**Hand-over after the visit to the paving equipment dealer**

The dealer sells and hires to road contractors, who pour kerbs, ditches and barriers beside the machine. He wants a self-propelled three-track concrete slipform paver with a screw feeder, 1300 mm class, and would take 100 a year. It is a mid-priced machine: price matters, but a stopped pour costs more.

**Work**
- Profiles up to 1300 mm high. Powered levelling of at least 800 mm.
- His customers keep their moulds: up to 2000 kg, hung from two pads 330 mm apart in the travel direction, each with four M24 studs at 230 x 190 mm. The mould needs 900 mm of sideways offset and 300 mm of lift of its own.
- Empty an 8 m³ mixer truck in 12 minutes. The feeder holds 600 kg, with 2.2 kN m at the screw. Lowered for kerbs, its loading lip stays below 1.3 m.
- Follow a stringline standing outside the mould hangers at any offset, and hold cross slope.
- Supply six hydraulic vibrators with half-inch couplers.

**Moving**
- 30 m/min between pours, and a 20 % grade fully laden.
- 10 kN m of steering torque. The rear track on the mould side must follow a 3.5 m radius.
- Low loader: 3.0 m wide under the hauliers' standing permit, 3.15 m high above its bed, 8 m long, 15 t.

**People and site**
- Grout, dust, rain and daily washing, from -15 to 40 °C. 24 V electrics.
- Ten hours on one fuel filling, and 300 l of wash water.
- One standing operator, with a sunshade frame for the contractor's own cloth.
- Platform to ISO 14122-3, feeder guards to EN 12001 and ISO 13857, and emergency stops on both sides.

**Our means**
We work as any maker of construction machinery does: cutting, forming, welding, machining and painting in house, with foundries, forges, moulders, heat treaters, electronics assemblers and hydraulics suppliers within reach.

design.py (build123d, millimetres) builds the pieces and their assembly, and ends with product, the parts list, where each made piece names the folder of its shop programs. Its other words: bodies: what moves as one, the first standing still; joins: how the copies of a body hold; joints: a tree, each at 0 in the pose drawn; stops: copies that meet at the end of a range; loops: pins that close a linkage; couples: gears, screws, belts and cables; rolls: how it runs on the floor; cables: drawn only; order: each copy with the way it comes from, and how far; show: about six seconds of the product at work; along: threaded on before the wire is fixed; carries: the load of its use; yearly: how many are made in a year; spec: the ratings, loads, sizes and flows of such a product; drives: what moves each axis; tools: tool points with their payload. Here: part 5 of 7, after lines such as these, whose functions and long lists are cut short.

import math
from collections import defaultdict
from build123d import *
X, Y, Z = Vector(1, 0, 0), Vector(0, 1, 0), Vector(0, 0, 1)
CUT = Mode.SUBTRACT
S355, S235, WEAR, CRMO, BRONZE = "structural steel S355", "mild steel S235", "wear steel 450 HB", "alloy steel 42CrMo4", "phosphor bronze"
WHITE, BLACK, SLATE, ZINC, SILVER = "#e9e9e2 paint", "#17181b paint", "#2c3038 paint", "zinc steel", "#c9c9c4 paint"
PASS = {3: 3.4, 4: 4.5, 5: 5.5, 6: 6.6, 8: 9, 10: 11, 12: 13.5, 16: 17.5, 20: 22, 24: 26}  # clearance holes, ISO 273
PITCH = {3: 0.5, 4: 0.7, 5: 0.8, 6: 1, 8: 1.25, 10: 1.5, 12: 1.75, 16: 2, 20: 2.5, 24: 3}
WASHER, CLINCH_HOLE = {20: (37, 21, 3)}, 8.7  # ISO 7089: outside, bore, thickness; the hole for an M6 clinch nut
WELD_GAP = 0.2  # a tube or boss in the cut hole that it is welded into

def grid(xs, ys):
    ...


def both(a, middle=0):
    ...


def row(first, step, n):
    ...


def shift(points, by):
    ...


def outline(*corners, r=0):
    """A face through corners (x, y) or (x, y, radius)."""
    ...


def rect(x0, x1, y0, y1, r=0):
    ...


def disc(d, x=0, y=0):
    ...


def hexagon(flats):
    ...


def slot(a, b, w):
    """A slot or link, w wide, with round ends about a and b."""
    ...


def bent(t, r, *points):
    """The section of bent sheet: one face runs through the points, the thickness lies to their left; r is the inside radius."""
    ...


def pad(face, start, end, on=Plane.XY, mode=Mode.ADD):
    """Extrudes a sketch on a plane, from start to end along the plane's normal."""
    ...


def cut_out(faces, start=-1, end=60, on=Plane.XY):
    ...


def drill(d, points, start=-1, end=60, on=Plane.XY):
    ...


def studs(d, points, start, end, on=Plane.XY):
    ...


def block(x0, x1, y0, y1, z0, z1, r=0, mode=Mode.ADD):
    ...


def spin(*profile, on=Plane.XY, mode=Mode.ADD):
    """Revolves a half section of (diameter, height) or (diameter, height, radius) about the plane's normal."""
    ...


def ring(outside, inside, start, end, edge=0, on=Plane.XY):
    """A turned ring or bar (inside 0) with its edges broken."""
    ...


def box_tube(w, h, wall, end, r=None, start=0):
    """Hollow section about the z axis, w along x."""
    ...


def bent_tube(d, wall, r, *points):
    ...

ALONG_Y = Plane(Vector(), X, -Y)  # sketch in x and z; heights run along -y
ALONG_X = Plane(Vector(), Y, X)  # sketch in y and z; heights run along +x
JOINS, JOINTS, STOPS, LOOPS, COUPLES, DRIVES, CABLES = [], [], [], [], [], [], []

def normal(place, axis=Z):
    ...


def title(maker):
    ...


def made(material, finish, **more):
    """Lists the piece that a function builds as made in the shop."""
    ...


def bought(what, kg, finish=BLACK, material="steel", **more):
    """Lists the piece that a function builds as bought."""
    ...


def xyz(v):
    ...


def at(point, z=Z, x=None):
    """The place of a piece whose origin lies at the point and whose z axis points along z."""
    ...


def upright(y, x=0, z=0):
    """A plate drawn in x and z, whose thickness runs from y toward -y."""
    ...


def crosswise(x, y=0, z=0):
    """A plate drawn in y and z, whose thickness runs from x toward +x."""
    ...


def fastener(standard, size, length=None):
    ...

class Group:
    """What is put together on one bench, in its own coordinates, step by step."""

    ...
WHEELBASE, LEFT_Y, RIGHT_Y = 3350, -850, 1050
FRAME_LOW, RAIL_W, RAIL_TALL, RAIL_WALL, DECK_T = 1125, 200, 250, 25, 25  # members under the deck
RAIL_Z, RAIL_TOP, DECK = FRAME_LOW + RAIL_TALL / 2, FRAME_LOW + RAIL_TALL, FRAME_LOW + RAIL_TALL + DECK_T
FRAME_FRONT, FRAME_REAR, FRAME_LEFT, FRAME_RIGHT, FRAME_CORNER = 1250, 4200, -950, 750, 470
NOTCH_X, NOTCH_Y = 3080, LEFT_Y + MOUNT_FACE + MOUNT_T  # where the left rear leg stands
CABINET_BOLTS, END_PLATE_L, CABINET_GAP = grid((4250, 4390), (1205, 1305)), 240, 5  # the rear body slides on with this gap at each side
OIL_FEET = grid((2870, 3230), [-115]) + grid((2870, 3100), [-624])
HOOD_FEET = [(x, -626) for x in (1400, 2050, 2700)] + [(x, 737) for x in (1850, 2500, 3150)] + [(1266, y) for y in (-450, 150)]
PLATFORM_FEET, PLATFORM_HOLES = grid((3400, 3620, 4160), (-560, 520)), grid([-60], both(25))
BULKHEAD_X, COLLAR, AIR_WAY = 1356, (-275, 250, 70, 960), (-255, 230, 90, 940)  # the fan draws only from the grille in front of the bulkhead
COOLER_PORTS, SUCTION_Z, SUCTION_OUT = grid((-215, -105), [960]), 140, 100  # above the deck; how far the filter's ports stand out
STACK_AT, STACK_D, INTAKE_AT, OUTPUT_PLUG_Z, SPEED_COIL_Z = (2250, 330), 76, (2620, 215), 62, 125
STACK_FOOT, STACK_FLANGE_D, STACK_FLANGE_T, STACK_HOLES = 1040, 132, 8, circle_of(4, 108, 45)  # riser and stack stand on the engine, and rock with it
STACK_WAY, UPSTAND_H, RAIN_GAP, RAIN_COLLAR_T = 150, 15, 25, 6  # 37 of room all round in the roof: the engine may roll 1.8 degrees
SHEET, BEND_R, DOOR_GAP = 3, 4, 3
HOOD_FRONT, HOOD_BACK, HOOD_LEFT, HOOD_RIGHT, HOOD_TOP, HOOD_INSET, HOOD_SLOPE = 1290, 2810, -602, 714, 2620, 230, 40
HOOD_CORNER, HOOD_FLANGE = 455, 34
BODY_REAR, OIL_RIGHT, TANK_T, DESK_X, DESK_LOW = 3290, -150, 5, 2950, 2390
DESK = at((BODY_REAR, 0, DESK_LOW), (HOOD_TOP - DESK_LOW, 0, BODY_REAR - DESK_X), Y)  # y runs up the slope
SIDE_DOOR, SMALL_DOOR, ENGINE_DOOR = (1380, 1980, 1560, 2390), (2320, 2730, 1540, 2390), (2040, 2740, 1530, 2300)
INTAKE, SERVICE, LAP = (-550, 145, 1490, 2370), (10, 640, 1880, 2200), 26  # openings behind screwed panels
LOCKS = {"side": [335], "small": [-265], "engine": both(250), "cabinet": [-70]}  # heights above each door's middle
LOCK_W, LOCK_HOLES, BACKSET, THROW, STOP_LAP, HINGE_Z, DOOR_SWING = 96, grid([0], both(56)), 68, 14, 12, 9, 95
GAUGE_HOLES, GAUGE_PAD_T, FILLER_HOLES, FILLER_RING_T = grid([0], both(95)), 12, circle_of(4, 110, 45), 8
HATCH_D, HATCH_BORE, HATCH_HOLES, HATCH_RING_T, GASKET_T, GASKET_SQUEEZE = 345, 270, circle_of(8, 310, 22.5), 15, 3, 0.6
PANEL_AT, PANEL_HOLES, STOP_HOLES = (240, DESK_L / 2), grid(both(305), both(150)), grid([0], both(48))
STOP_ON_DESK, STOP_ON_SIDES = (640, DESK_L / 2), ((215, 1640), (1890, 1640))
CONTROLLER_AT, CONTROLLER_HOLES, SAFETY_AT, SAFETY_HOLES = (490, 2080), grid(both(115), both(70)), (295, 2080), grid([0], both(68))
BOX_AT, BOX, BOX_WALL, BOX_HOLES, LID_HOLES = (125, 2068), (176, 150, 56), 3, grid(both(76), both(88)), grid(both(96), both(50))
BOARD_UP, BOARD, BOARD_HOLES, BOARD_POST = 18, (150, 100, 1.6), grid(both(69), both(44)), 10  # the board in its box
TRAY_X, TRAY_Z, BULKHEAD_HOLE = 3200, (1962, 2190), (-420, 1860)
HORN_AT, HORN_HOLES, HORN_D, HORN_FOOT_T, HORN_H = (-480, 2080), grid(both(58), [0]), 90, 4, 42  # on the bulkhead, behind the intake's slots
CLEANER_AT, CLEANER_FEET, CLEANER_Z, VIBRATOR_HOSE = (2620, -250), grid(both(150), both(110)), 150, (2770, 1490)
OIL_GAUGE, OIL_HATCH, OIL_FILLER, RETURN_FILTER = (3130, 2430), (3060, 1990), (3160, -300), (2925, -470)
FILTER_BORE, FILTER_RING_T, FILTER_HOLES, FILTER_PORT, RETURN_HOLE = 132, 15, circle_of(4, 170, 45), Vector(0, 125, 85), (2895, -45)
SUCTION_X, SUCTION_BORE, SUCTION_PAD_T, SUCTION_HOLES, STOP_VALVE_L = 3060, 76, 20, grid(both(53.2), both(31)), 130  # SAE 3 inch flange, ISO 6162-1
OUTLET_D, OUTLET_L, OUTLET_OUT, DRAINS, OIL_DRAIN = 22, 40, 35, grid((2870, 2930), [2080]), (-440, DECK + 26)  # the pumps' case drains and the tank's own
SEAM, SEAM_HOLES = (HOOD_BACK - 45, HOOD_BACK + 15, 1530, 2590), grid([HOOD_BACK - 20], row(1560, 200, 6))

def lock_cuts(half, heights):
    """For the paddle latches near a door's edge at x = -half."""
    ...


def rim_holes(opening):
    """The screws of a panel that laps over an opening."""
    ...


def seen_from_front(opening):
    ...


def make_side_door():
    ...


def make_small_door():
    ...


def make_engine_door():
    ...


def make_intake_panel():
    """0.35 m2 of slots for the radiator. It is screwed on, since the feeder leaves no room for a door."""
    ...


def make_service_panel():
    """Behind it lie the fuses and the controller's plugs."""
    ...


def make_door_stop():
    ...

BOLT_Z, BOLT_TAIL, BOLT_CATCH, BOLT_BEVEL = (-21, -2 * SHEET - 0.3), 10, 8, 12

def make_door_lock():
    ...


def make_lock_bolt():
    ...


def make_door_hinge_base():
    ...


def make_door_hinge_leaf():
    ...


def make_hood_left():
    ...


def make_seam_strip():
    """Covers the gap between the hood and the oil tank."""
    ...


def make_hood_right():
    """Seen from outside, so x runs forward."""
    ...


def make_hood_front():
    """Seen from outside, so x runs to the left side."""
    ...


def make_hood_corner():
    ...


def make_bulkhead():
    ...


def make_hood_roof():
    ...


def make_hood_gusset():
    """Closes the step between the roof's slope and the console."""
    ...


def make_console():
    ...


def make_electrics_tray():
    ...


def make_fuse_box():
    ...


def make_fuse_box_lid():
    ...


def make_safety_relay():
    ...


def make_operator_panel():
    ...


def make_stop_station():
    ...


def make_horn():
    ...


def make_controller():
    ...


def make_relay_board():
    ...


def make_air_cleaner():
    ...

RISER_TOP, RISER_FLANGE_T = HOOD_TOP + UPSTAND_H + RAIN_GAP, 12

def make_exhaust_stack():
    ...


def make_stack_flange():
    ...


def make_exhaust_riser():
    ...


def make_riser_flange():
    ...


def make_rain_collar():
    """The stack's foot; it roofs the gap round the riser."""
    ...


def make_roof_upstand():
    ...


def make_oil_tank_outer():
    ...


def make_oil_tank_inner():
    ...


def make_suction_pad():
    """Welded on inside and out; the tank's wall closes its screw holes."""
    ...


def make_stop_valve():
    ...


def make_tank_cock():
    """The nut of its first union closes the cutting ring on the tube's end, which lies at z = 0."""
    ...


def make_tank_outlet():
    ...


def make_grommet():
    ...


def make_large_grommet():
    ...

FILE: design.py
@made(S235, WHITE)
def make_oil_tank_floor():
    with BuildPart() as p:
        pad(outline((HOOD_BACK + 2, HOOD_LEFT - 42, 10), (3122, HOOD_LEFT - 42, 10), (3122, HOOD_LEFT), (BODY_REAR, HOOD_LEFT), (BODY_REAR, OIL_RIGHT), (BODY_REAR - 25, OIL_RIGHT), (BODY_REAR - 25, OIL_RIGHT + 62, 10), (HOOD_BACK + 2, OIL_RIGHT + 62, 10)), 0, 8)
        drill(PASS[12], OIL_FEET)
    return p.part


@made(S235, WHITE)
def make_oil_tank_lid():
    with BuildPart() as p:
        pad(rect(HOOD_BACK + 2, BODY_REAR, HOOD_LEFT, OIL_RIGHT, 6), 0, TANK_T)
        drill(70, [OIL_FILLER])
        drill(FILTER_BORE, [RETURN_FILTER])
    return p.part


@made(S235, WHITE)
def make_filler_ring():
    """Welded on inside and out; the tank's wall closes its screw holes."""
    with BuildPart() as p:
        ring(132, 70, 0, FILLER_RING_T)
        drill(6, FILLER_HOLES)
    return p.part


@made(S235, WHITE)
def make_filter_ring():
    with BuildPart() as p:
        ring(200, FILTER_BORE, 0, FILTER_RING_T)
        drill(8, FILTER_HOLES)
    return p.part


@made(S235, WHITE)
def make_hatch_ring():
    with BuildPart() as p:
        ring(HATCH_D, HATCH_BORE, 0, HATCH_RING_T)
        drill(8, HATCH_HOLES)
    return p.part


@made("rubber NBR", "black rubber")
def make_hatch_gasket():
    with BuildPart() as p:
        ring(HATCH_D - 3, HATCH_BORE + 3, 0, GASKET_T)
        drill(PASS[8], HATCH_HOLES)
    return p.part


@made(S235, WHITE)
def make_tank_hatch():
    with BuildPart() as p:
        pad(disc(HATCH_D), 0, 6)
        drill(PASS[8], HATCH_HOLES)
    return p.part


@made(S235, WHITE)
def make_gauge_pad():
    with BuildPart() as p:
        pad(slot(*GAUGE_HOLES, 42), 0, GAUGE_PAD_T)
        drill(10, GAUGE_HOLES)
    return p.part


@bought("sight level gauge 190 with its sealing rings", 0.3, "#b8bcbf plastic", "aluminium")
def make_level_gauge():
    with BuildPart() as p:
        pad(slot(*GAUGE_HOLES, 40), 0, 10)
        pad(slot((0, -62), (0, 62), 22), 10, 18)
        drill(PASS[10], GAUGE_HOLES, 0, 10)
    return p.part


@bought("banjo screw M10 x 20 with sealing ring", 0.02, ZINC, threads=[{"male": True, "d": 10, "pitch": PITCH[10], "from": [0, 0, -20], "to": [0, 0, -8]}])
def make_gauge_screw():
    with BuildPart() as p:
        pad(hexagon(17), 0, 6)
        ring(10, 0, -20, 0)
        drill(5, [(0, 0)], -20, -3)
        drill(3, [(0, -5)], *both(6), ALONG_X)
    return p.part


@bought("filler breather 80 with strainer and gasket", 0.5)
def make_filler_cap():
    with BuildPart() as p:
        spin((0, -90), (60, -90), (60, 0), (128, 0), (128, 5), (70, 5), (70, 40), (88, 40), (88, 85, 8), (0, 88))
        drill(PASS[6], FILLER_HOLES, 0, 5)
    return p.part


@bought("return filter 400 l/min, 10 um, tank top, with bypass, gasket and inlet elbow", 7, "#b9bcc0 paint", "aluminium")
def make_return_filter():
    """The oil enters its head, and leaves the bowl's foot under the oil level."""
    with BuildPart() as p:
        spin((0, -420), (60, -420), (60, -330), (FILTER_BORE - 2, -320), (FILTER_BORE - 2, 0), (196, 0), (196, 8), (136, 8), (136, 74, 8), (0, 74))
        pad(outline((60, 14), (FILTER_PORT.Y + 28, 14, 24), (FILTER_PORT.Y + 28, FILTER_PORT.Z), (FILTER_PORT.Y - 28, FILTER_PORT.Z), (FILTER_PORT.Y - 28, 66), (60, 66)), *both(28), ALONG_X)
        drill(PASS[8], FILTER_HOLES, 0, 8)
    return p.part


def screw_on(g, piece, face, holes, size, foot, length):
    """Sets a piece on a face and screws it down through its foot."""
    copy = g.put(piece, face, normal(face), 420)
    g.screws(size, length, face * Pos(0, 0, foot), holes)
    return copy


def put_sheet(g, piece, place, way, nuts, **joins):
    """A sheet whose clinch nuts are pressed in before it is welded. nuts: faces of it, each with its holes."""
    bench = Group(title(piece).lower(), g.place)
    sheet = bench.put(piece, place, **joins)
    for face, holes in nuts:
        bench.put(fastener("CLINCH", 6), [face * at((*p, -SHEET), -Z) for p in holes], -normal(face), 20, press=sheet)
    g.take(bench, way, 400)
    return sheet


def fit_gauge(g, wall):
    face = wall * Pos(0, 0, GAUGE_PAD_T)
    g.put(make_level_gauge, face, normal(face), 60)
    g.put(make_gauge_screw, [face * Pos(*p, 10) for p in GAUGE_HOLES], normal(face), 35)


def hang_door(g, name, piece, face, wide, wall, hinge_ys, lock_ys, hand=1):
    """face: the middle of the opening on the wall's outside; hand: the side of the hinges. Gives what fit_locks needs."""
    out, spot = normal(face), lambda x, y: face * Pos(hand * x, y) * Rot(0, 0, 90 - 90 * hand)
    stops = g.put(make_door_stop, [spot(-wide / 2, y) * Pos(0, 0, -SHEET) for y in lock_ys], -out, 40, weld=wall)
    door = g.put(piece, face * (Pos(0, 0, -SHEET) if hand > 0 else Rot(0, 180, 0)), out, 100, name)
    hinges, locks = [spot((wide - DOOR_GAP) / 2, y) for y in hinge_ys], {f"{name} bolt {k}": spot(BACKSET + DOOR_GAP - wide / 2, y) for k, y in enumerate(lock_ys, 1)}
    bases = g.put(make_door_hinge_base, hinges, out, 50, weld=wall)
    leaves = g.put(make_door_hinge_leaf, hinges, body=name, along_with=True, weld=door)
    STOPS.extend(({"joint": name, "at": 0, "between": [door, stops[0]]}, {"joint": name, "at": DOOR_SWING, "between": [leaves[0], bases[0]]}))
    return name, hinges[0], locks, stops[-1]


def fit_locks(g, name, hinge, locks, stop):
    for body, place in locks.items():
        case = g.put(make_door_lock, place, -normal(place), 60, name)
        bolt = g.put(make_lock_bolt, place, body=body, along_with=True)
        g.screws(6, 10, place, LOCK_HOLES, body=name)
        g.joint(body, "slide", name, (place * Pos(-BACKSET, 0, sum(BOLT_Z) / 2)).position, normal(place, X), (0, THROW), holds_by=[case, bolt])
        STOPS.extend({"joint": body, "at": a, "between": [bolt, case]} for a in (0, THROW))
    g.joint(name, "hinge", g.body, (hinge * Pos(0, 0, HINGE_Z)).position, normal(hinge, Y), (0, DOOR_SWING), after=dict.fromkeys(locks, THROW), holds_by=[bolt, stop])


def fit_hatch(g, wall):
    g.put(make_hatch_gasket, wall * Pos(0, 0, HATCH_RING_T), normal(wall), 100)
    screw_on(g, make_tank_hatch, wall * Pos(0, 0, HATCH_RING_T + GASKET_T - GASKET_SQUEEZE), HATCH_HOLES, 8, 6, 20)


def fit_oil_tank(machine):
    g, gauge, hatch = Group("oil tank"), upright(HOOD_LEFT, *OIL_GAUGE), upright(HOOD_LEFT, *OIL_HATCH)
    filler, head, suction = Pos(*OIL_FILLER, HOOD_TOP), Pos(*RETURN_FILTER, HOOD_TOP), at((SUCTION_X, OIL_RIGHT, DECK + SUCTION_Z), Y, -X)
    floor = g.put(make_oil_tank_floor, Pos(0, 0, DECK))
    outer = g.put(make_oil_tank_outer, Location(), weld=floor)
    inner = g.put(make_oil_tank_inner, Location(), weld=[floor, outer])
    g.put(make_suction_pad, suction, Y, weld=inner)
    g.put(make_tank_outlet, [upright(OIL_RIGHT + OUTLET_OUT, *spot) for spot in DRAINS], Y, weld=inner)
    drain = g.put(make_tank_outlet, crosswise(BODY_REAR + OUTLET_OUT - OUTLET_L, *OIL_DRAIN), X, weld=outer)
    lid = g.put(make_oil_tank_lid, Pos(0, 0, HOOD_TOP - TANK_T), weld=[outer, inner])
    g.put(make_filler_ring, filler, weld=lid)
    g.put(make_filter_ring, head, weld=lid)
    g.put(make_gauge_pad, gauge, -Y, weld=outer)
    g.put(make_hatch_ring, hatch, -Y, weld=outer)
    fit_gauge(g, gauge)
    fit_hatch(g, hatch)
    screw_on(g, make_filler_cap, filler * Pos(0, 0, FILLER_RING_T), FILLER_HOLES, 6, 5, 12)
    screw_on(g, make_return_filter, head * Pos(0, 0, FILTER_RING_T), FILTER_HOLES, 8, 8, 20)
    g.put(make_tank_cock, at((BODY_REAR + OUTLET_OUT, *OIL_DRAIN), X, Z), X, 40, crimp=drain)
    machine.take(g)
    machine.screws(12, 25, Pos(0, 0, DECK + 8), OIL_FEET)
    machine.put(make_stop_valve, suction * Pos(0, 0, SUCTION_PAD_T), Y, 420)
    machine.screws(16, 40, suction * Pos(0, 0, SUCTION_PAD_T + 22), SUCTION_HOLES, "ISO4762")


def screw_round_pipe(g, face):
    """The screws of an exhaust flange, two from each side."""
    for s in (-1, 1):
        g.screws(8, 20, face, [p for p in STACK_HOLES if s * p[1] > 0])
        g.path(Z * 35, Y * (s * 100), Z * 500)


def fit_hood(machine):
    g, inside, slant = Group("hood"), Pos(0, 0, -SHEET), Vector(-1, 1).normalized()
    left_face, right_face, front_face, top_face = upright(HOOD_LEFT), at((0, HOOD_RIGHT, 0), Y, -X), at((HOOD_FRONT, 0, 0), -X, -Y), Pos(0, 0, HOOD_TOP)
    stations = DESK * Pos(*STOP_ON_DESK), front_face * Pos(-STOP_ON_SIDES[0][0], STOP_ON_SIDES[0][1]), right_face * Pos(-STOP_ON_SIDES[1][0], STOP_ON_SIDES[1][1])
    intake_holes, on_tray = rim_holes(seen_from_front(INTAKE)), lambda spot: crosswise(TRAY_X, *spot)
    left = put_sheet(g, make_hood_left, left_face * inside, -Y, [(left_face, SEAM_HOLES)])
    front = put_sheet(g, make_hood_front, front_face * inside, -X, [(stations[1], STOP_HOLES), (front_face, intake_holes)], weld=left)
    corner = g.put(make_hood_corner, at((HOOD_FRONT + (HOOD_CORNER + SHEET) / 2, HOOD_RIGHT - (HOOD_CORNER + SHEET) / 2, 0), slant, Z.cross(slant)) * Pos(0, 0, -SHEET / 2), slant, weld=front)
    horn = at((BULKHEAD_X - SHEET, *HORN_AT), -X, -Y)
    put_sheet(g, make_bulkhead, crosswise(BULKHEAD_X - SHEET), X, [(horn, HORN_HOLES)], weld=[left, corner])
    right = put_sheet(g, make_hood_right, right_face * inside, Y, [(stations[2], STOP_HOLES)], weld=corner)
    roof = put_sheet(g, make_hood_roof, top_face * inside, Z, [(top_face, shift(CLEANER_FEET, CLEANER_AT))], weld=[left, front, right])
    g.put(make_roof_upstand, top_face * Pos(*STACK_AT), weld=roof)
    console = put_sheet(g, make_console, Location(), X, [(DESK * Pos(*PANEL_AT), PANEL_HOLES), (stations[0], STOP_HOLES), (crosswise(BODY_REAR), rim_holes(SERVICE))], weld=[right, roof])
    units = (make_controller, CONTROLLER_AT, CONTROLLER_HOLES, 6), (make_safety_relay, SAFETY_AT, SAFETY_HOLES, 6), (make_fuse_box, BOX_AT, BOX_HOLES, 5)
    put_sheet(g, make_electrics_tray, Location(), -X, [(on_tray(spot), holes) for _, spot, holes, _ in units], weld=console)
    g.put(make_hood_gusset, crosswise(HOOD_BACK), -Z, weld=[right, console])
    doors = []
    for tag, piece, (a, b, low, high), face, wall in (("side", make_side_door, SIDE_DOOR, left_face, left), ("small", make_small_door, SMALL_DOOR, left_face, left), ("engine", make_engine_door, ENGINE_DOOR, right_face * Rot(0, 0, 180), right)):
        middle = Pos((a + b) / 2, (low + high) / 2 * normal(face, Y).Z)
        doors.append(hang_door(g, f"{tag} door", piece, face * middle, b - a, wall, both(0.3 * (high - low)), LOCKS[tag]))
    for door in doors:
        fit_locks(g, *door)
    g.put(make_grommet, left_face * Pos(*VIBRATOR_HOSE), -Y, 30)
    g.put(make_grommet, crosswise(BULKHEAD_X, *BULKHEAD_HOLE), X, 30)
    g.put(make_large_grommet, top_face * Pos(*RETURN_HOLE), Z, 30)
    screw_on(g, make_horn, horn, HORN_HOLES, 6, HORN_FOOT_T, 12)
    screw_on(g, make_intake_panel, front_face, intake_holes, 6, SHEET, 12)
    screw_on(g, make_operator_panel, DESK * Pos(*PANEL_AT), PANEL_HOLES, 6, 4, 12)
    for face in stations:
        screw_on(g, make_stop_station, face, STOP_HOLES, 6, 5, 12)
    for piece, spot, holes, foot in units:
        screw_on(g, piece, on_tray(spot), holes, 6, foot, 16)
    board = on_tray(BOX_AT) * Pos(0, BOARD_UP, BOARD_POST)
    g.put(make_relay_board, board, X, 200)
    g.screws(3, 6, board * Pos(0, 0, BOARD[2]), BOARD_HOLES, "ISO7045")
    screw_on(g, make_fuse_box_lid, on_tray(BOX_AT) * Pos(0, 0, BOX[2]), LID_HOLES, 6, 4, 16)
    screw_on(g, make_service_panel, crosswise(BODY_REAR), rim_holes(SERVICE), 6, SHEET, 12)
    screw_on(g, make_air_cleaner, top_face * Pos(*CLEANER_AT), CLEANER_FEET, 6, 6, 16)
    riser = Group("riser", Pos(*STACK_AT, DECK + STACK_FOOT))
    tube = riser.put(make_exhaust_riser, Location())
    riser.put(make_stack_flange, Location(), -Z, weld=tube)
    riser.put(make_riser_flange, Pos(0, 0, RISER_TOP - DECK - STACK_FOOT), weld=tube)
    machine.take(riser, Z, 400)
    screw_round_pipe(machine, riser.place * Pos(0, 0, STACK_FLANGE_T))
    machine.take(g)
    machine.screws(8, 16, Pos(0, 0, DECK + SHEET), [(x, y) for x, y in HOOD_FEET if x > HOOD_FRONT])
    machine.screws(8, 16, Pos(0, 0, DECK + SHEET), [(x, y) for x, y in HOOD_FEET if x < HOOD_FRONT])
    machine.path(Z * 35, Y * 1000)  # along the front wall, behind the swivel
    screw_on(machine, make_seam_strip, left_face, SEAM_HOLES, 6, SHEET, 12)
    g = Group("stack", Pos(*STACK_AT, RISER_TOP))
    g.put(make_rain_collar, Location(), -Z, weld=g.put(make_exhaust_stack, Location()))
    machine.take(g, Z, 400)
    screw_round_pipe(machine, g.place * Pos(0, 0, RAIN_COLLAR_T))


# ---------------------------------------------------------------- rear cabinet, tanks and ladder

TAIL, TANK_TOP, TANK_CREASE, TANK_DROP, TANK_W, SIDE_T = 4830, 2480, 4530, 50, 565, 10
CABINET_FRONT, CABINET_LOW, CABINET_CORNER = 4480, 740, (240, 140)
MIDDLE_Y, CABINET_HALF, PLATFORM, TREAD_T = (FRAME_LEFT + FRAME_RIGHT) / 2, (FRAME_RIGHT - FRAME_LEFT) / 2, 1600, 4
CABINET_DOOR_Y, CABINET_DOOR_Z, CABINET_DOOR_W, CABINET_DOOR_H = 515, 1085, 430, 560
HATCH, HATCH_SCREWS = (590, 790, 1110), grid((-610, -200, 200, 610), (770, 1130))
BATTERY_YS, BATTERY_FEET, WASHER_Y, WASHER_FEET = (-400, -30), grid(both(108), [0]), 370, grid(both(100), both(70))
ISOLATOR_AT, ISOLATOR_HOLES, NOTCH_LOW = (-730, 1040), grid(both(38), [0]), 1015
CABINET_X = (CABINET_FRONT + TAIL) / 2
TANK_GAUGE, TANK_FILLER_X, WATER_HATCH_Z = (4510, 1750), 4370, 1950
PIPE_X, PIPE_END, STANDPIPE = 4440, 1115, 40  # down between frame and cabinet, so the cocks hang free under the frame; the outlets draw above the sediment
TANK_OUTLETS, TANK_DRAINS = grid([PIPE_X], both(CABINET_HALF - TANK_W / 2)), grid([PIPE_X], both(CABINET_HALF - TANK_W + 100))
LADDER_HALF, STRINGER_T, STRINGER_W, LADDER = 230, 8, 112, ((TAIL + 75, 1590), (TAIL + 365, 830), (TAIL + 365, 450))
LADDER_BOLTS = [(TAIL + 55, 1568), (TAIL + 105, 1534)]
HANDRAIL_TUBE = 32, 3, 50  # diameter, wall, bend radius
HANDRAIL_ENDS, HANDRAIL_OUT = (at((TAIL, 0, 1730), X, Z), Pos(TANK_CREASE - 60, 0, TANK_TOP)), 125
HANDRAIL_PAD_T, HANDRAIL_FOOT_T, HANDRAIL_FOOT_W, HANDRAIL_FOOT_HOLES = 12, 6, 50, grid(both(32), [0])
HANDRAIL_START, HANDRAIL_END = ((end * Pos(0, 0, HANDRAIL_PAD_T + 2)).position for end in HANDRAIL_ENDS)
HANDRAIL = [xyz(p) for p in (HANDRAIL_START, (TAIL + HANDRAIL_OUT, 0, HANDRAIL_START.Z), (TAIL + HANDRAIL_OUT, 0, TANK_TOP + HANDRAIL_OUT), (HANDRAIL_END.X, 0, TANK_TOP + HANDRAIL_OUT), HANDRAIL_END)]


def cabinet_outline():
    y, (run, rise) = CABINET_HALF, CABINET_CORNER
    return [(-y, CABINET_LOW + rise), (run - y, CABINET_LOW), (y - run, CABINET_LOW), (y, CABINET_LOW + rise)]


def cabinet_door_outline(side, gap=0):
    w, h = CABINET_DOOR_W / 2 - gap, CABINET_DOOR_H / 2 - gap
    return outline(*[(side * x, y) for x, y in ((-w, -h), (w - 190, -h), (w, 110 - h), (w, h), (130 - w, h), (-w, h - 140))], r=8)


@made(S235, WHITE)
def make_cabinet_side():
    with BuildPart() as p:
        pad(outline((FRAME_REAR, FRAME_LOW), (CABINET_FRONT, FRAME_LOW), (CABINET_FRONT, CABINET_LOW + CABINET_CORNER[1]), (TAIL, CABINET_LOW + CABINET_CORNER[1]), (TAIL, DECK), (FRAME_REAR, DECK)), 0, SIDE_T)
        drill(PASS[16], CABINET_BOLTS)
    return p.part


@made(S235, ZINC)
def make_cabinet_shim():
    """Its thickness is chosen at fitting, from 1 to 9, to fill the gap between the two weldments."""
    with BuildPart() as p:
        pad(rect(FRAME_REAR + 2, FRAME_REAR + END_PLATE_L, FRAME_LOW, RAIL_TOP, 6), 0, CABINET_GAP)
        drill(PASS[20], CABINET_BOLTS)
    return p.part


@made(S235, WHITE)
def make_cabinet_top():
    with BuildPart() as p:
        pad(rect(FRAME_REAR + 2, TAIL, *both(CABINET_HALF)), 0, SIDE_T)
        drill(OUTLET_D + WELD_GAP, TANK_OUTLETS + TANK_DRAINS)
    return p.part


@made(S235, WHITE)
def make_tank_pipe():
    with BuildPart() as p:
        ring(OUTLET_D, OUTLET_D - 6, 0, DECK + STANDPIPE - PIPE_END)
    return p.part


@made(S235, WHITE)
def make_drain_pipe():
    with BuildPart() as p:
        ring(OUTLET_D, OUTLET_D - 6, 0, DECK - PIPE_END)
    return p.part


@made(S235, WHITE)
def make_cabinet_back():
    with BuildPart() as p:
        pad(outline(*cabinet_outline(), (CABINET_HALF, DECK - SIDE_T), (-CABINET_HALF, DECK - SIDE_T)), 0, SHEET)
        cut_out([Pos(s * CABINET_DOOR_Y, CABINET_DOOR_Z) * cabinet_door_outline(s) for s in (-1, 1)])
    return p.part


@made(S235, WHITE)
def make_cabinet_front():
    with BuildPart() as p:
        pad(outline(*cabinet_outline(), (CABINET_HALF, DECK - SIDE_T), (-CABINET_HALF, DECK - SIDE_T)), 0, SHEET)
        cut_out([rect(*both(HATCH[0]), *HATCH[1:], 15)])
        drill(CLINCH_HOLE, HATCH_SCREWS + shift(ISOLATOR_HOLES, ISOLATOR_AT))
    return p.part


@made(S235, WHITE)
def make_cabinet_hatch():
    with BuildPart() as p:
        pad(rect(*both(HATCH[0] + 40), HATCH[1] - 38, HATCH[2] + 38, 10), 0, SHEET)
        drill(PASS[6], HATCH_SCREWS)
        cut_out([rect(*both(130), NOTCH_LOW, HATCH[2] + 80, 20)])  # it comes off downward, and cables and hoses stay
    return p.part


@bought("edge guard for 3 sheet, 220 long, rubber on a steel clip", 0.03, "black rubber", "rubber EPDM")
def make_edge_guard():
    with BuildPart() as p:
        block(*both(110), -10, 4, -2.5, SHEET + 2.5)
        block(*both(110), -10, 0, 0.1, SHEET - 0.1, mode=CUT)
    return p.part


@made(S235, WHITE)
def make_cabinet_floor():
    line = cabinet_outline()
    with BuildPart() as p:
        pad(bent(TANK_T, 6, *line), CABINET_FRONT + SHEET, TAIL - SHEET, ALONG_X)
        drill(PASS[8], [(CABINET_X + x, c + y) for c, feet in (*((y, BATTERY_FEET) for y in BATTERY_YS), (WASHER_Y, WASHER_FEET)) for x, y in feet], CABINET_LOW - 1, CABINET_LOW + 10)
    return p.part


@made(S235, WHITE)
def make_cabinet_door():
    with BuildPart() as p:
        pad(cabinet_door_outline(1, DOOR_GAP), 0, SHEET)
        lock_cuts(CABINET_DOOR_W / 2 - DOOR_GAP, LOCKS["cabinet"])
    return p.part


@bought("starter battery 12 V 120 Ah in a hold-down tray", 33, "#1c1c1e plastic", "PP")
def make_battery():
    with BuildPart() as p:
        block(*both(124), *both(30), 0, 8)
        block(*both(88), *both(172), 0, 205, 6)
        studs(18, grid([-55], both(135)), 205, 225)
        drill(PASS[8], BATTERY_FEET, 0, 8)
    return p.part


@bought("pole clamp with 300 A fuse and cap", 0.2, "#b3261e plastic", "PA6-GF30")
def make_pole_fuse():
    with BuildPart() as p:
        block(*both(18), *both(18), 0, 45, 4)
        drill(17.9, [(0, 0)], 0, 18)
    return p.part


@bought("battery isolator 24 V 250 A with fused taps of 40 A and 30 A", 0.4, "#b3261e plastic", "PA6-GF30")
def make_isolator():
    with BuildPart() as p:
        block(*both(50), *both(35), 0, 6, 6)
        ring(56, 0, 6, 50, 3)
        block(*both(8), *both(34), 50, 72, 4)
        drill(PASS[6], ISOLATOR_HOLES, 0, 6)
    return p.part


@bought("wash pump: ceramic plunger pump 138 bar 15 l/min with hydraulic motor and inlet strainer", 16, "#20458c paint", "aluminium")
def make_wash_pump():
    with BuildPart() as p:
        block(*both(118), *both(88), 0, 8, 8)
        block(*both(78), *both(70), 8, 150, 14)
        studs(90, [(0, 90)], -190, -70, ALONG_Y)
        block(*both(60), *both(35), 150, 200, 6)
        drill(PASS[8], WASHER_FEET, 0, 8)
    return p.part


TANK_LINE = [(TAIL, DECK), (TAIL, TANK_TOP - TANK_DROP), (TANK_CREASE, TANK_TOP), (FRAME_REAR + 2, TANK_TOP)]


def tank_side_shape():
    pad(outline((FRAME_REAR + 2, DECK), *TANK_LINE), 0, TANK_T)


@made(S235, WHITE)
def make_tank_side():
    with BuildPart() as p:
        tank_side_shape()
    return p.part


@made(S235, WHITE)
def make_tank_outer_side():
    with BuildPart() as p:
        tank_side_shape()
        drill(7, shift(GAUGE_HOLES, TANK_GAUGE))
    return p.part


@made(S235, WHITE)
def make_tank_back():
    with BuildPart() as p:
        pad(bent(TANK_T, 5, *TANK_LINE), *both(TANK_W / 2 - TANK_T), ALONG_Y)
        drill(70, [(TANK_FILLER_X, 0)], TANK_TOP - 10, TANK_TOP + 1)
    return p.part


def tank_front_shape():
    pad(rect(*both(TANK_W / 2 - TANK_T), DECK, TANK_TOP - TANK_T), 0, TANK_T)


@made(S235, WHITE)
def make_tank_front():
    with BuildPart() as p:
        tank_front_shape()
    return p.part


@made(S235, WHITE)
def make_water_tank_front():
    """Through its hatch the tank is blasted and lined after welding"""
    with BuildPart() as p:
        tank_front_shape()
        drill(HATCH_BORE, [(0, WATER_HATCH_Z)])
    return p.part


@made(S235, WHITE)
def make_walkway():
    with BuildPart() as p:
        pad(bent(TANK_T, 5, (TAIL, DECK), (TAIL, PLATFORM), (FRAME_REAR + 2, PLATFORM)), *both(CABINET_HALF - TANK_W), ALONG_Y)
    return p.part


@made(S235, SLATE)
def make_handrail():
    with BuildPart() as p:
        bent_tube(*HANDRAIL_TUBE, *HANDRAIL)
    return p.part


@made(S235, SLATE)
def make_handrail_foot():
    with BuildPart() as p:
        pad(slot(*HANDRAIL_FOOT_HOLES, HANDRAIL_FOOT_W), 0, HANDRAIL_FOOT_T)
        drill(HANDRAIL_TUBE[0] + WELD_GAP, [(0, 0)])
        drill(PASS[8], HANDRAIL_FOOT_HOLES)
    return p.part


@made(S235, WHITE)
def make_handrail_pad():
    with BuildPart() as p:
        pad(slot(*HANDRAIL_FOOT_HOLES, HANDRAIL_FOOT_W), 0, HANDRAIL_PAD_T)
        drill(8, HANDRAIL_FOOT_HOLES)
    return p.part

def fit_handrail(g, tag, y, tank):
    """Its two feet are screwed to pads on the tank's back and top."""
    ends, rail = [Pos(0, y, 0) * end for end in HANDRAIL_ENDS], Group(f"{tag} handrail", g.place)
    tube = rail.put(make_handrail, Pos(0, y, 0))
    for end in ends:
        g.put(make_handrail_pad, end, normal(end), weld=tank)
        rail.put(make_handrail_foot, end * Pos(0, 0, HANDRAIL_PAD_T), -normal(end), 40, weld=tube)
    g.take(rail, X + Z, 300)
    for end in ends:
        g.screws(8, 16, end * Pos(0, 0, HANDRAIL_PAD_T + HANDRAIL_FOOT_T), HANDRAIL_FOOT_HOLES)


@made(S235, WHITE)
def make_ladder_lug():
    with BuildPart() as p:
        pad(outline((0, -130), (130, -75, 30), (130, 0, 30), (0, 0)), 0, 12)
        drill(12, shift(LADDER_BOLTS, (-TAIL, -LADDER[0][1])))
    return p.part


def on_ladder(u):
    (x0, z0), (x1, z1) = LADDER[:2]
    return x0 + u * (x1 - x0), z0 + u * (z1 - z0)


TREADS = [on_ladder(0.14), on_ladder(0.55), on_ladder(0.97), (LADDER[2][0], LADDER[2][1] + 25)]


@made(S235, SLATE)
def make_stringer():
    with BuildPart() as p:
        pad(slot(*LADDER[:2], STRINGER_W), 0, STRINGER_T)
        pad(rect(*both(STRINGER_W / 2, LADDER[1][0]), LADDER[2][1] - 20, LADDER[1][1]), 0, STRINGER_T)
        cut_out([slot(on_ladder(a), on_ladder(a + 0.2), 42) for a in (0.26, 0.67)])
        drill(PASS[12], LADDER_BOLTS)
    return p.part


@made(S235, SLATE)
def make_ladder_tread():
    with BuildPart() as p:
        pad(bent(SHEET, BEND_R, (42, -32), (42, 0), (-42, 0), (-42, -32)), *both(LADDER_HALF), ALONG_Y)
        drill(14, grid([0], row(-200, 40, 11)), -5, 1)
    return p.part


GATE_X, GATE_OUT, GATE_D, GATE_L, GATE_SWING = TAIL - 70, 30, 30, 505, 90  # its hinges' axis stands GATE_OUT from the tank
GATE_BARS, GATE_HINGES, GATE_HINGE_H = (150, 620, 1090), (210, 700), 40  # heights above the floor
LADDER_GATE = "self-closing ladder gate 520 x 980, with two sprung hinges to weld on"


@bought(LADDER_GATE, 7, SLATE)
def make_ladder_gate():
    """Drawn from its hinges' axis; its buffer meets the tank when it stands open."""
    with BuildPart() as p:
        for z in GATE_BARS:
            block(0, GATE_L, *both(12), *both(15, z))
        studs(GATE_D, [(0, 0), (GATE_L, 0)], 130, 1110)
        for z in GATE_HINGES:  # collars over and under each hinge
            studs(40, [(0, 0)], z + GATE_HINGE_H / 2 + 0.2, z + GATE_HINGE_H / 2 + 8)
            studs(40, [(0, 0)], z - GATE_HINGE_H / 2 - 8, z - GATE_HINGE_H / 2 - 0.2)
        studs(20, [(GATE_L - 60, GATE_BARS[1])], -GATE_OUT, -8, ALONG_Y)
    return p.part


@bought(LADDER_GATE, 0.5, WHITE)
def make_gate_hinge():
    half = GATE_HINGE_H / 2
    with BuildPart() as p:
        block(*both(40), -GATE_OUT, 6 - GATE_OUT, *both(half))
        block(*both(12), 6 - GATE_OUT, -18, *both(half))
        studs(46, [(0, 0)], *both(half))
        drill(GATE_D + 0.2, [(0, 0)], *both(half + 1))
    return p.part


@made(S235, WHITE)
def make_gate_stop():
    """Keeps the gate from swinging out over the ladder."""
    with BuildPart() as p:
        pad(outline((0, -60), (0, 60), (-50, 60, 12), (-50, -60, 12)), 0, 8)
    return p.part


def fit_ladder_gate(g, left, right):
    """left, right: the tanks' walls beside the walkway."""
    name, wall = "ladder gate", CABINET_HALF - TANK_W
    axis = Vector(GATE_X, GATE_OUT - wall, PLATFORM)
    hinges = g.put(make_gate_hinge, [Pos(axis + Z * z) for z in GATE_HINGES], weld=left)
    gate = g.put(make_ladder_gate, at(axis, Z, Y), body=name, along_with=True)
    g.path(Y * 10, Z * 1100)
    stop = g.put(make_gate_stop, crosswise(GATE_X + GATE_D / 2, wall, PLATFORM + GATE_HINGES[1]), X, 200, weld=right)
    g.joint(name, "hinge", g.body, axis, Z, (0, GATE_SWING), holds_by=[hinges[0], gate])
    STOPS.extend(({"joint": name, "at": 0, "between": [gate, stop]}, {"joint": name, "at": GATE_SWING, "between": [gate, left]}))


def fit_rear(machine):
    g, rear_face = Group("rear body", Pos(0, MIDDLE_Y, 0)), crosswise(TAIL)
    floor = g.put(make_cabinet_floor, Location())
    back = g.put(make_cabinet_back, crosswise(TAIL - SHEET), X, weld=floor)
    front_face, isolator = at((CABINET_FRONT, 0, 0), -X, -Y), at((CABINET_FRONT, *ISOLATOR_AT), -X, -Y)
    front = put_sheet(g, make_cabinet_front, crosswise(CABINET_FRONT), -X, [(front_face, HATCH_SCREWS), (isolator, ISOLATOR_HOLES)], weld=floor)
    top = g.put(make_cabinet_top, Pos(0, 0, DECK - SIDE_T), weld=[back, front])
    g.put(make_cabinet_side, [upright(y + SIDE_T / 2) for y in both(CABINET_HALF + SIDE_T / 2)], weld=[back, front, top])
    pipes = {g.put(piece, Pos(*p, PIPE_END), weld=top): p for piece, spots in ((make_tank_pipe, TANK_OUTLETS), (make_drain_pipe, TANK_DRAINS)) for p in spots}
    manhole = at((FRAME_REAR + 2, TANK_W / 2 - CABINET_HALF, WATER_HATCH_Z), -X)
    inner, backs, fillers, gauges = [], [], [], []
    for s in (-1, 1):
        middle = s * (CABINET_HALF - TANK_W / 2)
        inner.append(g.put(make_tank_side, upright(middle - s * (TANK_W - TANK_T) / 2 + TANK_T / 2), weld=top))
        backs.append(g.put(make_tank_back, Pos(0, middle, 0), weld=[top, inner[-1]]))
        face = g.put(make_tank_front if s > 0 else make_water_tank_front, crosswise(FRAME_REAR + 2, middle), -X, weld=[top, inner[-1], backs[-1]])
        if s < 0:
            g.put(make_hatch_ring, manhole, -X, weld=face)
        outer = g.put(make_tank_outer_side, upright(middle + s * (TANK_W - TANK_T) / 2 + TANK_T / 2), s * Y, weld=[top, backs[-1], face])
        fillers.append(Pos(TANK_FILLER_X, middle, TANK_TOP))
        gauges.append(at((TANK_GAUGE[0], s * CABINET_HALF, TANK_GAUGE[1]), s * Y, -s * X))
        g.put(make_filler_ring, fillers[-1], weld=backs[-1])
        g.put(make_gauge_pad, gauges[-1], s * Y, weld=outer)
    walkway = g.put(make_walkway, Location(), X, 800, weld=[top, *inner])
    fit_ladder_gate(g, *inner)
    doors = []
    for s, tag in ((-1, "left"), (1, "right")):
        fit_handrail(g, tag, s * (CABINET_HALF - TANK_W + 45), backs[s > 0])
        g.put(make_ladder_lug, upright(s * (LADDER_HALF - 6) + 6, TAIL, LADDER[0][1]), X, weld=walkway)
        doors.append(hang_door(g, f"{tag} cabinet door", make_cabinet_door, rear_face * Pos(s * CABINET_DOOR_Y, CABINET_DOOR_Z), CABINET_DOOR_W, back, (-110, 55, 220), LOCKS["cabinet"], s))
    for door, gauge, filler in zip(doors, gauges, fillers):
        fit_locks(g, *door)
        fit_gauge(g, gauge)
        screw_on(g, make_filler_cap, filler * Pos(0, 0, FILLER_RING_T), FILLER_HOLES, 6, 5, 12)
    fit_hatch(g, manhole)
    screw_on(g, make_isolator, isolator, ISOLATOR_HOLES, 6, 6, 16)
    for piece, y, feet in (*((make_battery, y, BATTERY_FEET) for y in BATTERY_YS), (make_wash_pump, WASHER_Y, WASHER_FEET)):
        unit = g.put(piece, Pos(CABINET_X, y, CABINET_LOW + TANK_T))
        g.path(Z * 50, X * -800)  # in through the hatch
        if y == BATTERY_YS[1]:
            g.put(make_pole_fuse, Pos(CABINET_X - 55, y + 135, CABINET_LOW + TANK_T + 207), clamp=unit)
            g.path(Z * 40, X * -800)
        foot = Pos(CABINET_X, y, CABINET_LOW + TANK_T + 8)
        g.screws(8, 25, foot, feet)
        g.path(Z * 270, X * -800)
        g.nuts_behind(8, foot, feet, TANK_T + 8)
    hatch = g.put(make_cabinet_hatch, front_face)
    g.path(X * -10, Z * -500)
    g.screws(6, 12, front_face * Pos(0, 0, SHEET), HATCH_SCREWS)
    g.put(make_edge_guard, front_face * Pos(0, NOTCH_LOW), Z, 30, clamp=hatch)
    for pipe, spot in pipes.items():  # each lever faces forward, and swings sideways
        g.put(make_tank_cock, at((*spot, PIPE_END), -Z, -X), -Z, 40, crimp=pipe)
    ladder = Group("ladder", g.place)
    stringers = ladder.put(make_stringer, [upright(y + STRINGER_T / 2) for y in both(LADDER_HALF + STRINGER_T / 2)])
    ladder.put(make_ladder_tread, [Pos(x, 0, z) for x, z in TREADS], X, weld=stringers)
    g.take(ladder, X, 700)
    for s in (-1, 1):
        g.screws(12, 20, at((0, s * (LADDER_HALF + STRINGER_T), 0), s * Y, X), [(x, -s * z) for x, z in LADDER_BOLTS])
    machine.take(g, X, 1300)
    machine.put(make_cabinet_shim, [upright(y) for y in (FRAME_LEFT + CABINET_GAP, FRAME_RIGHT)], -Z, 260)
    for y, s in ((FRAME_LEFT - SIDE_T, -1), (FRAME_RIGHT + SIDE_T, 1)):
        machine.screws(16, 35, at((0, y, 0), s * Y, X), [(x, -s * z) for x, z in CABINET_BOLTS])


# ---------------------------------------------------------------- platform and canopy

TUBE, TUBE_WALL = 60, 5
JOIST_Z, PLATFORM_LEFT, PLATFORM_RIGHT = PLATFORM - TREAD_T - TUBE / 2, -1370, 720
LEFT_POST_X, RIGHT_POST_X, SHORT_JOIST_X, JOIST_XS = 3230, 3340, PLATFORM_FEET[0][0], (PLATFORM_FEET[2][0], PLATFORM_FEET[4][0])
FLOOR_NOTCH = NOTCH_Y + 15, LEFT_Y - 185  # round the left rear leg
REAR_POST_X, CANOPY_Z, RAIL_ZS, GUARD_Y = JOIST_XS[1], 3400, (2210, 2755), -1010
ROOF_D, ROOF_X, ROOF_SPREAD, ROOF_DROP, STRUT_D, BOW_W = 22, (3130, 4650), 100, 200, 16, 20
HOOP_TUBE = ROOF_D, 2, 50  # diameter, wall, bend radius
REEL_AT, REEL_FEET = (3890, -1170), grid(both(130), both(50))
TOE_H, TOE_OUT = 100, 15  # ISO 14122-3; the plate stands so far outside the middle of its sill
CANOPY_DROP, CANOPY_LAP, INNER_TUBE, POST_CLAMP_Z, POST_PAD_T = 450, 200, 50, 2870, 12  # lowered, the machine stands under 3000
PLUNGER_Z, PLUNGER_PIN, PLUNGER_HOLE, PLUNGER_THROW, PLUNGER_L = 2815, 12, 13, 12, 42  # a plunger locks each slider, raised and lowered
GAS_EYE, GAS_TOP, GAS_L, GAS_STROKE, GAS_MOUTH = 8, 40, 1080, 460, 580  # a gas spring stands in each post: four lift 600 N, and the canopy weighs 540
GAS_LOW = CANOPY_Z - GAS_TOP - GAS_L
PLUNGER = "weld-on index plunger, pin 12, travel 12, with spring, knob and rest position"
GAS_SPRING = "gas spring 10/22, stroke 460, length 1080, 150 N, damped both ways, with sleeved eyes for 8 pins"


@made(S235, SLATE)
def make_canopy_post():
    low = JOIST_Z - TUBE / 2
    with BuildPart() as p:
        box_tube(TUBE, TUBE, 4, CANOPY_Z - CANOPY_DROP - low)
        drill(PASS[12], [(0, z - low) for z in (POST_CLAMP_Z, PLUNGER_Z)], 0, TUBE, ALONG_X)
        drill(PASS[GAS_EYE], [(0, GAS_LOW - low)], *both(TUBE), ALONG_X)
    return p.part


@made(S235, SLATE)
def make_canopy_slider():
    with BuildPart() as p:
        box_tube(INNER_TUBE, INNER_TUBE, 4, CANOPY_DROP + CANOPY_LAP)
        drill(PLUNGER_HOLE, [(0, CANOPY_Z - drop - PLUNGER_Z) for drop in (0, CANOPY_DROP)], 0, INNER_TUBE, ALONG_X)
        drill(GAS_EYE, [(0, GAS_TOP)], *both(INNER_TUBE), ALONG_X)
    return p.part


@bought(PLUNGER, 0.12, SLATE)
def make_plunger_case():
    bore, room = PLUNGER_PIN + 0.2, 18.2
    with BuildPart() as p:
        spin((bore, 0), (28, 0), (28, PLUNGER_L - 3), (24, PLUNGER_L), (bore, PLUNGER_L), (bore, 20 + PLUNGER_THROW), (room, 20 + PLUNGER_THROW), (room, 12), (bore, 12))
    return p.part


@bought(PLUNGER, 0.09, ZINC)
def make_plunger_pin():
    d, neck = PLUNGER_PIN, PLUNGER_L + 4
    with BuildPart() as p:
        spin((0, -PLUNGER_THROW), (d - 2, -PLUNGER_THROW), (d, 1 - PLUNGER_THROW), (d, 12), (18, 12), (18, 20), (d, 20), (d, neck), (20, neck), (20, neck + 10), (32, neck + 14), (32, neck + 24, 4), (0, neck + 24))
    return p.part


def gas_eye_shape(wide):
    studs(16, [(0, 0)], *both(wide / 2), ALONG_X)
    drill(GAS_EYE + 0.2, [(0, 0)], *both(wide), ALONG_X)


@bought(GAS_SPRING, 0.55)
def make_gas_spring_tube():
    """Drawn down from its upper eye."""
    guide = GAS_MOUTH - 30
    with BuildPart() as p:
        spin((0, 0), (12, 0), (12, 18), (22, 22), (22, GAS_MOUTH), (10.1, GAS_MOUTH), (10.1, guide), (19, guide), (19, guide - 20 - GAS_STROKE), (0, guide - 20 - GAS_STROKE))
        gas_eye_shape(INNER_TUBE - 9)
    return p.part


@bought(GAS_SPRING, 0.35, "chrome")
def make_gas_spring_rod():
    piston = GAS_L - GAS_MOUTH + 30
    with BuildPart() as p:
        spin((0, 0), (10, 0), (10, piston), (18.9, piston), (18.9, piston + 20), (0, piston + 20))
        gas_eye_shape(TUBE - 8.4)
    return p.part


@bought("slotted spring pin ISO 8752 8 x 50, heavy duty", 0.012, "blackened steel", "spring steel")
def make_spring_pin():
    with BuildPart() as p:
        ring(GAS_EYE + 0.05, 5, *both(INNER_TUBE / 2), 0.5)
    return p.part


@made(S235, SLATE)
def make_clamp_pad():
    with BuildPart() as p:
        block(*both(20), *both(20), 0, POST_PAD_T, 6)
        drill(12, [(0, 0)])
    return p.part


@made(S235, SLATE)
def make_left_guard_rail():
    with BuildPart() as p:
        box_tube(TUBE, TUBE, TUBE_WALL, REAR_POST_X - LEFT_POST_X - TUBE)
    return p.part


@made(S235, SLATE)
def make_right_guard_rail():
    with BuildPart() as p:
        box_tube(TUBE, TUBE, TUBE_WALL, REAR_POST_X - RIGHT_POST_X - TUBE)
    return p.part


@made(S235, SLATE)
def make_rear_guard_rail():
    with BuildPart() as p:
        box_tube(TUBE, TUBE, TUBE_WALL, GUARD_Y - PLATFORM_LEFT - TUBE)
    return p.part


@made(S235, SLATE)
def make_guard_post():
    with BuildPart() as p:
        box_tube(TUBE, TUBE, TUBE_WALL, RAIL_ZS[1] + TUBE / 2 - PLATFORM + TREAD_T)
    return p.part


def toe_shape(long):
    pad(rect(0, long, 0, TOE_H + TREAD_T), *both(TREAD_T / 2))


@made(S235, SLATE)
def make_left_toe_plate():
    with BuildPart() as p:
        toe_shape(REAR_POST_X - LEFT_POST_X - TUBE)
    return p.part


@made(S235, SLATE)
def make_right_toe_plate():
    with BuildPart() as p:
        toe_shape(REAR_POST_X - RIGHT_POST_X - TUBE)
    return p.part


@made(S235, SLATE)
def make_end_toe_plate():
    with BuildPart() as p:
        toe_shape(GUARD_Y - PLATFORM_LEFT - TUBE)
    return p.part


@made(S235, SLATE)
def make_joist():
    with BuildPart() as p:
        box_tube(TUBE, TUBE, TUBE_WALL, PLATFORM_RIGHT - PLATFORM_LEFT - TUBE)
    return p.part


@made(S235, SLATE)
def make_short_joist():
    with BuildPart() as p:
        box_tube(TUBE, TUBE, TUBE_WALL, PLATFORM_RIGHT - TUBE / 2 - FLOOR_NOTCH[0])
    return p.part


@made(S235, SLATE)
def make_floor_bearer():
    with BuildPart() as p:
        box_tube(TUBE, TUBE, TUBE_WALL, JOIST_XS[0] - LEFT_POST_X)
    return p.part


@made(S235, SLATE)
def make_platform_leg():
    with BuildPart() as p:
        box_tube(TUBE, TUBE, TUBE_WALL, JOIST_Z - TUBE / 2 - DECK - 10)
    return p.part


@made(S235, SLATE)
def make_platform_foot():
    with BuildPart() as p:
        pad(rect(-85, 38, *both(45), 8), 0, 10)
        drill(PASS[12], PLATFORM_HOLES)
    return p.part


@made(S235, SLATE)
def make_platform_floor():
    left, right, rear, leg = PLATFORM_LEFT + TUBE / 2, PLATFORM_RIGHT - TUBE / 2, REAR_POST_X - TUBE / 2, JOIST_XS[0] - TUBE / 2
    gate = PLATFORM_RIGHT + PLATFORM_LEFT - GUARD_Y - TUBE
    with BuildPart() as p:
        pad(outline((LEFT_POST_X - TUBE / 2, left + 1), (LEFT_POST_X + TUBE / 2 + 1, left + 1), (LEFT_POST_X + TUBE / 2 + 1, left - 40), (rear - 1, left - 40), (rear - 1, GUARD_Y + TUBE), (rear + TUBE, GUARD_Y + TUBE), (rear + TUBE, gate), (rear - 1, gate), (rear - 1, right + 40), (RIGHT_POST_X + TUBE / 2 + 1, right + 40),
                    (RIGHT_POST_X + TUBE / 2 + 1, right - 1), (BODY_REAR + 12, right - 1), (BODY_REAR + 12, FLOOR_NOTCH[0]), (leg, FLOOR_NOTCH[0]), (leg, FLOOR_NOTCH[1]), (LEFT_POST_X - TUBE / 2, FLOOR_NOTCH[1])), 0, TREAD_T)
        cut_out([slot((x - 40, y), (x + 40, y), 16) for x in (3482, 3720, 3850, 3980) for y in row(-500, 100, 12)])
        cut_out([slot(*[(x + a, y + b) for a, b in PLATFORM_HOLES], 40) for x, y in PLATFORM_FEET])  # for the spanner
        drill(PASS[8], shift(REEL_FEET, REEL_AT))
    return p.part


@bought("spring hose reel with 15 m of wash hose and gun", 17, "#1c1c1e plastic")
def make_hose_reel():
    with BuildPart() as p:
        block(*both(150), *both(68), 0, 6, 10)
        block(*both(60), *both(30), 6, 60)
        spin((0, -85), (200, -85), (420, -70, 30), (420, 70, 30), (200, 85), (0, 85), on=Plane((0, 0, 250), X, -Y))
        studs(120, [(0, 250)], 85, 100, ALONG_Y)
        drill(PASS[8], REEL_FEET, 0, 6)
    return p.part


def hoop(spread):
    """The corners of half a canopy hoop, about the middle of the canopy."""
    x, y = (ROOF_X[1] - ROOF_X[0]) / 2 + spread, (PLATFORM_RIGHT - PLATFORM_LEFT) / 2 + spread
    return [(0, -y, 0), (x, -y, 0), (x, y, 0), (0, y, 0)]


@made(S235, SLATE)
def make_upper_hoop():
    with BuildPart() as p:
        bent_tube(*HOOP_TUBE, *hoop(0))
    return p.part


@made(S235, SLATE)
def make_lower_hoop():
    with BuildPart() as p:
        bent_tube(*HOOP_TUBE, *hoop(ROOF_SPREAD))
    return p.part


@made(S235, SLATE)
def make_canopy_strut():
    with BuildPart() as p:
        block(*both(STRUT_D / 2), *both(STRUT_D / 2), -8, math.hypot(ROOF_SPREAD, ROOF_DROP) + 8)
    return p.part


@made(S235, SLATE)
def make_canopy_bow():
    with BuildPart() as p:
        box_tube(BOW_W, BOW_W, 2, PLATFORM_RIGHT - PLATFORM_LEFT + 10, start=-10)
    return p.part


@made(S235, SLATE)
def make_canopy_purlin():
    with BuildPart() as p:
        ring(ROOF_D, ROOF_D - 4, 0, ROOF_X[1] - ROOF_X[0] - ROOF_D)
    return p.part
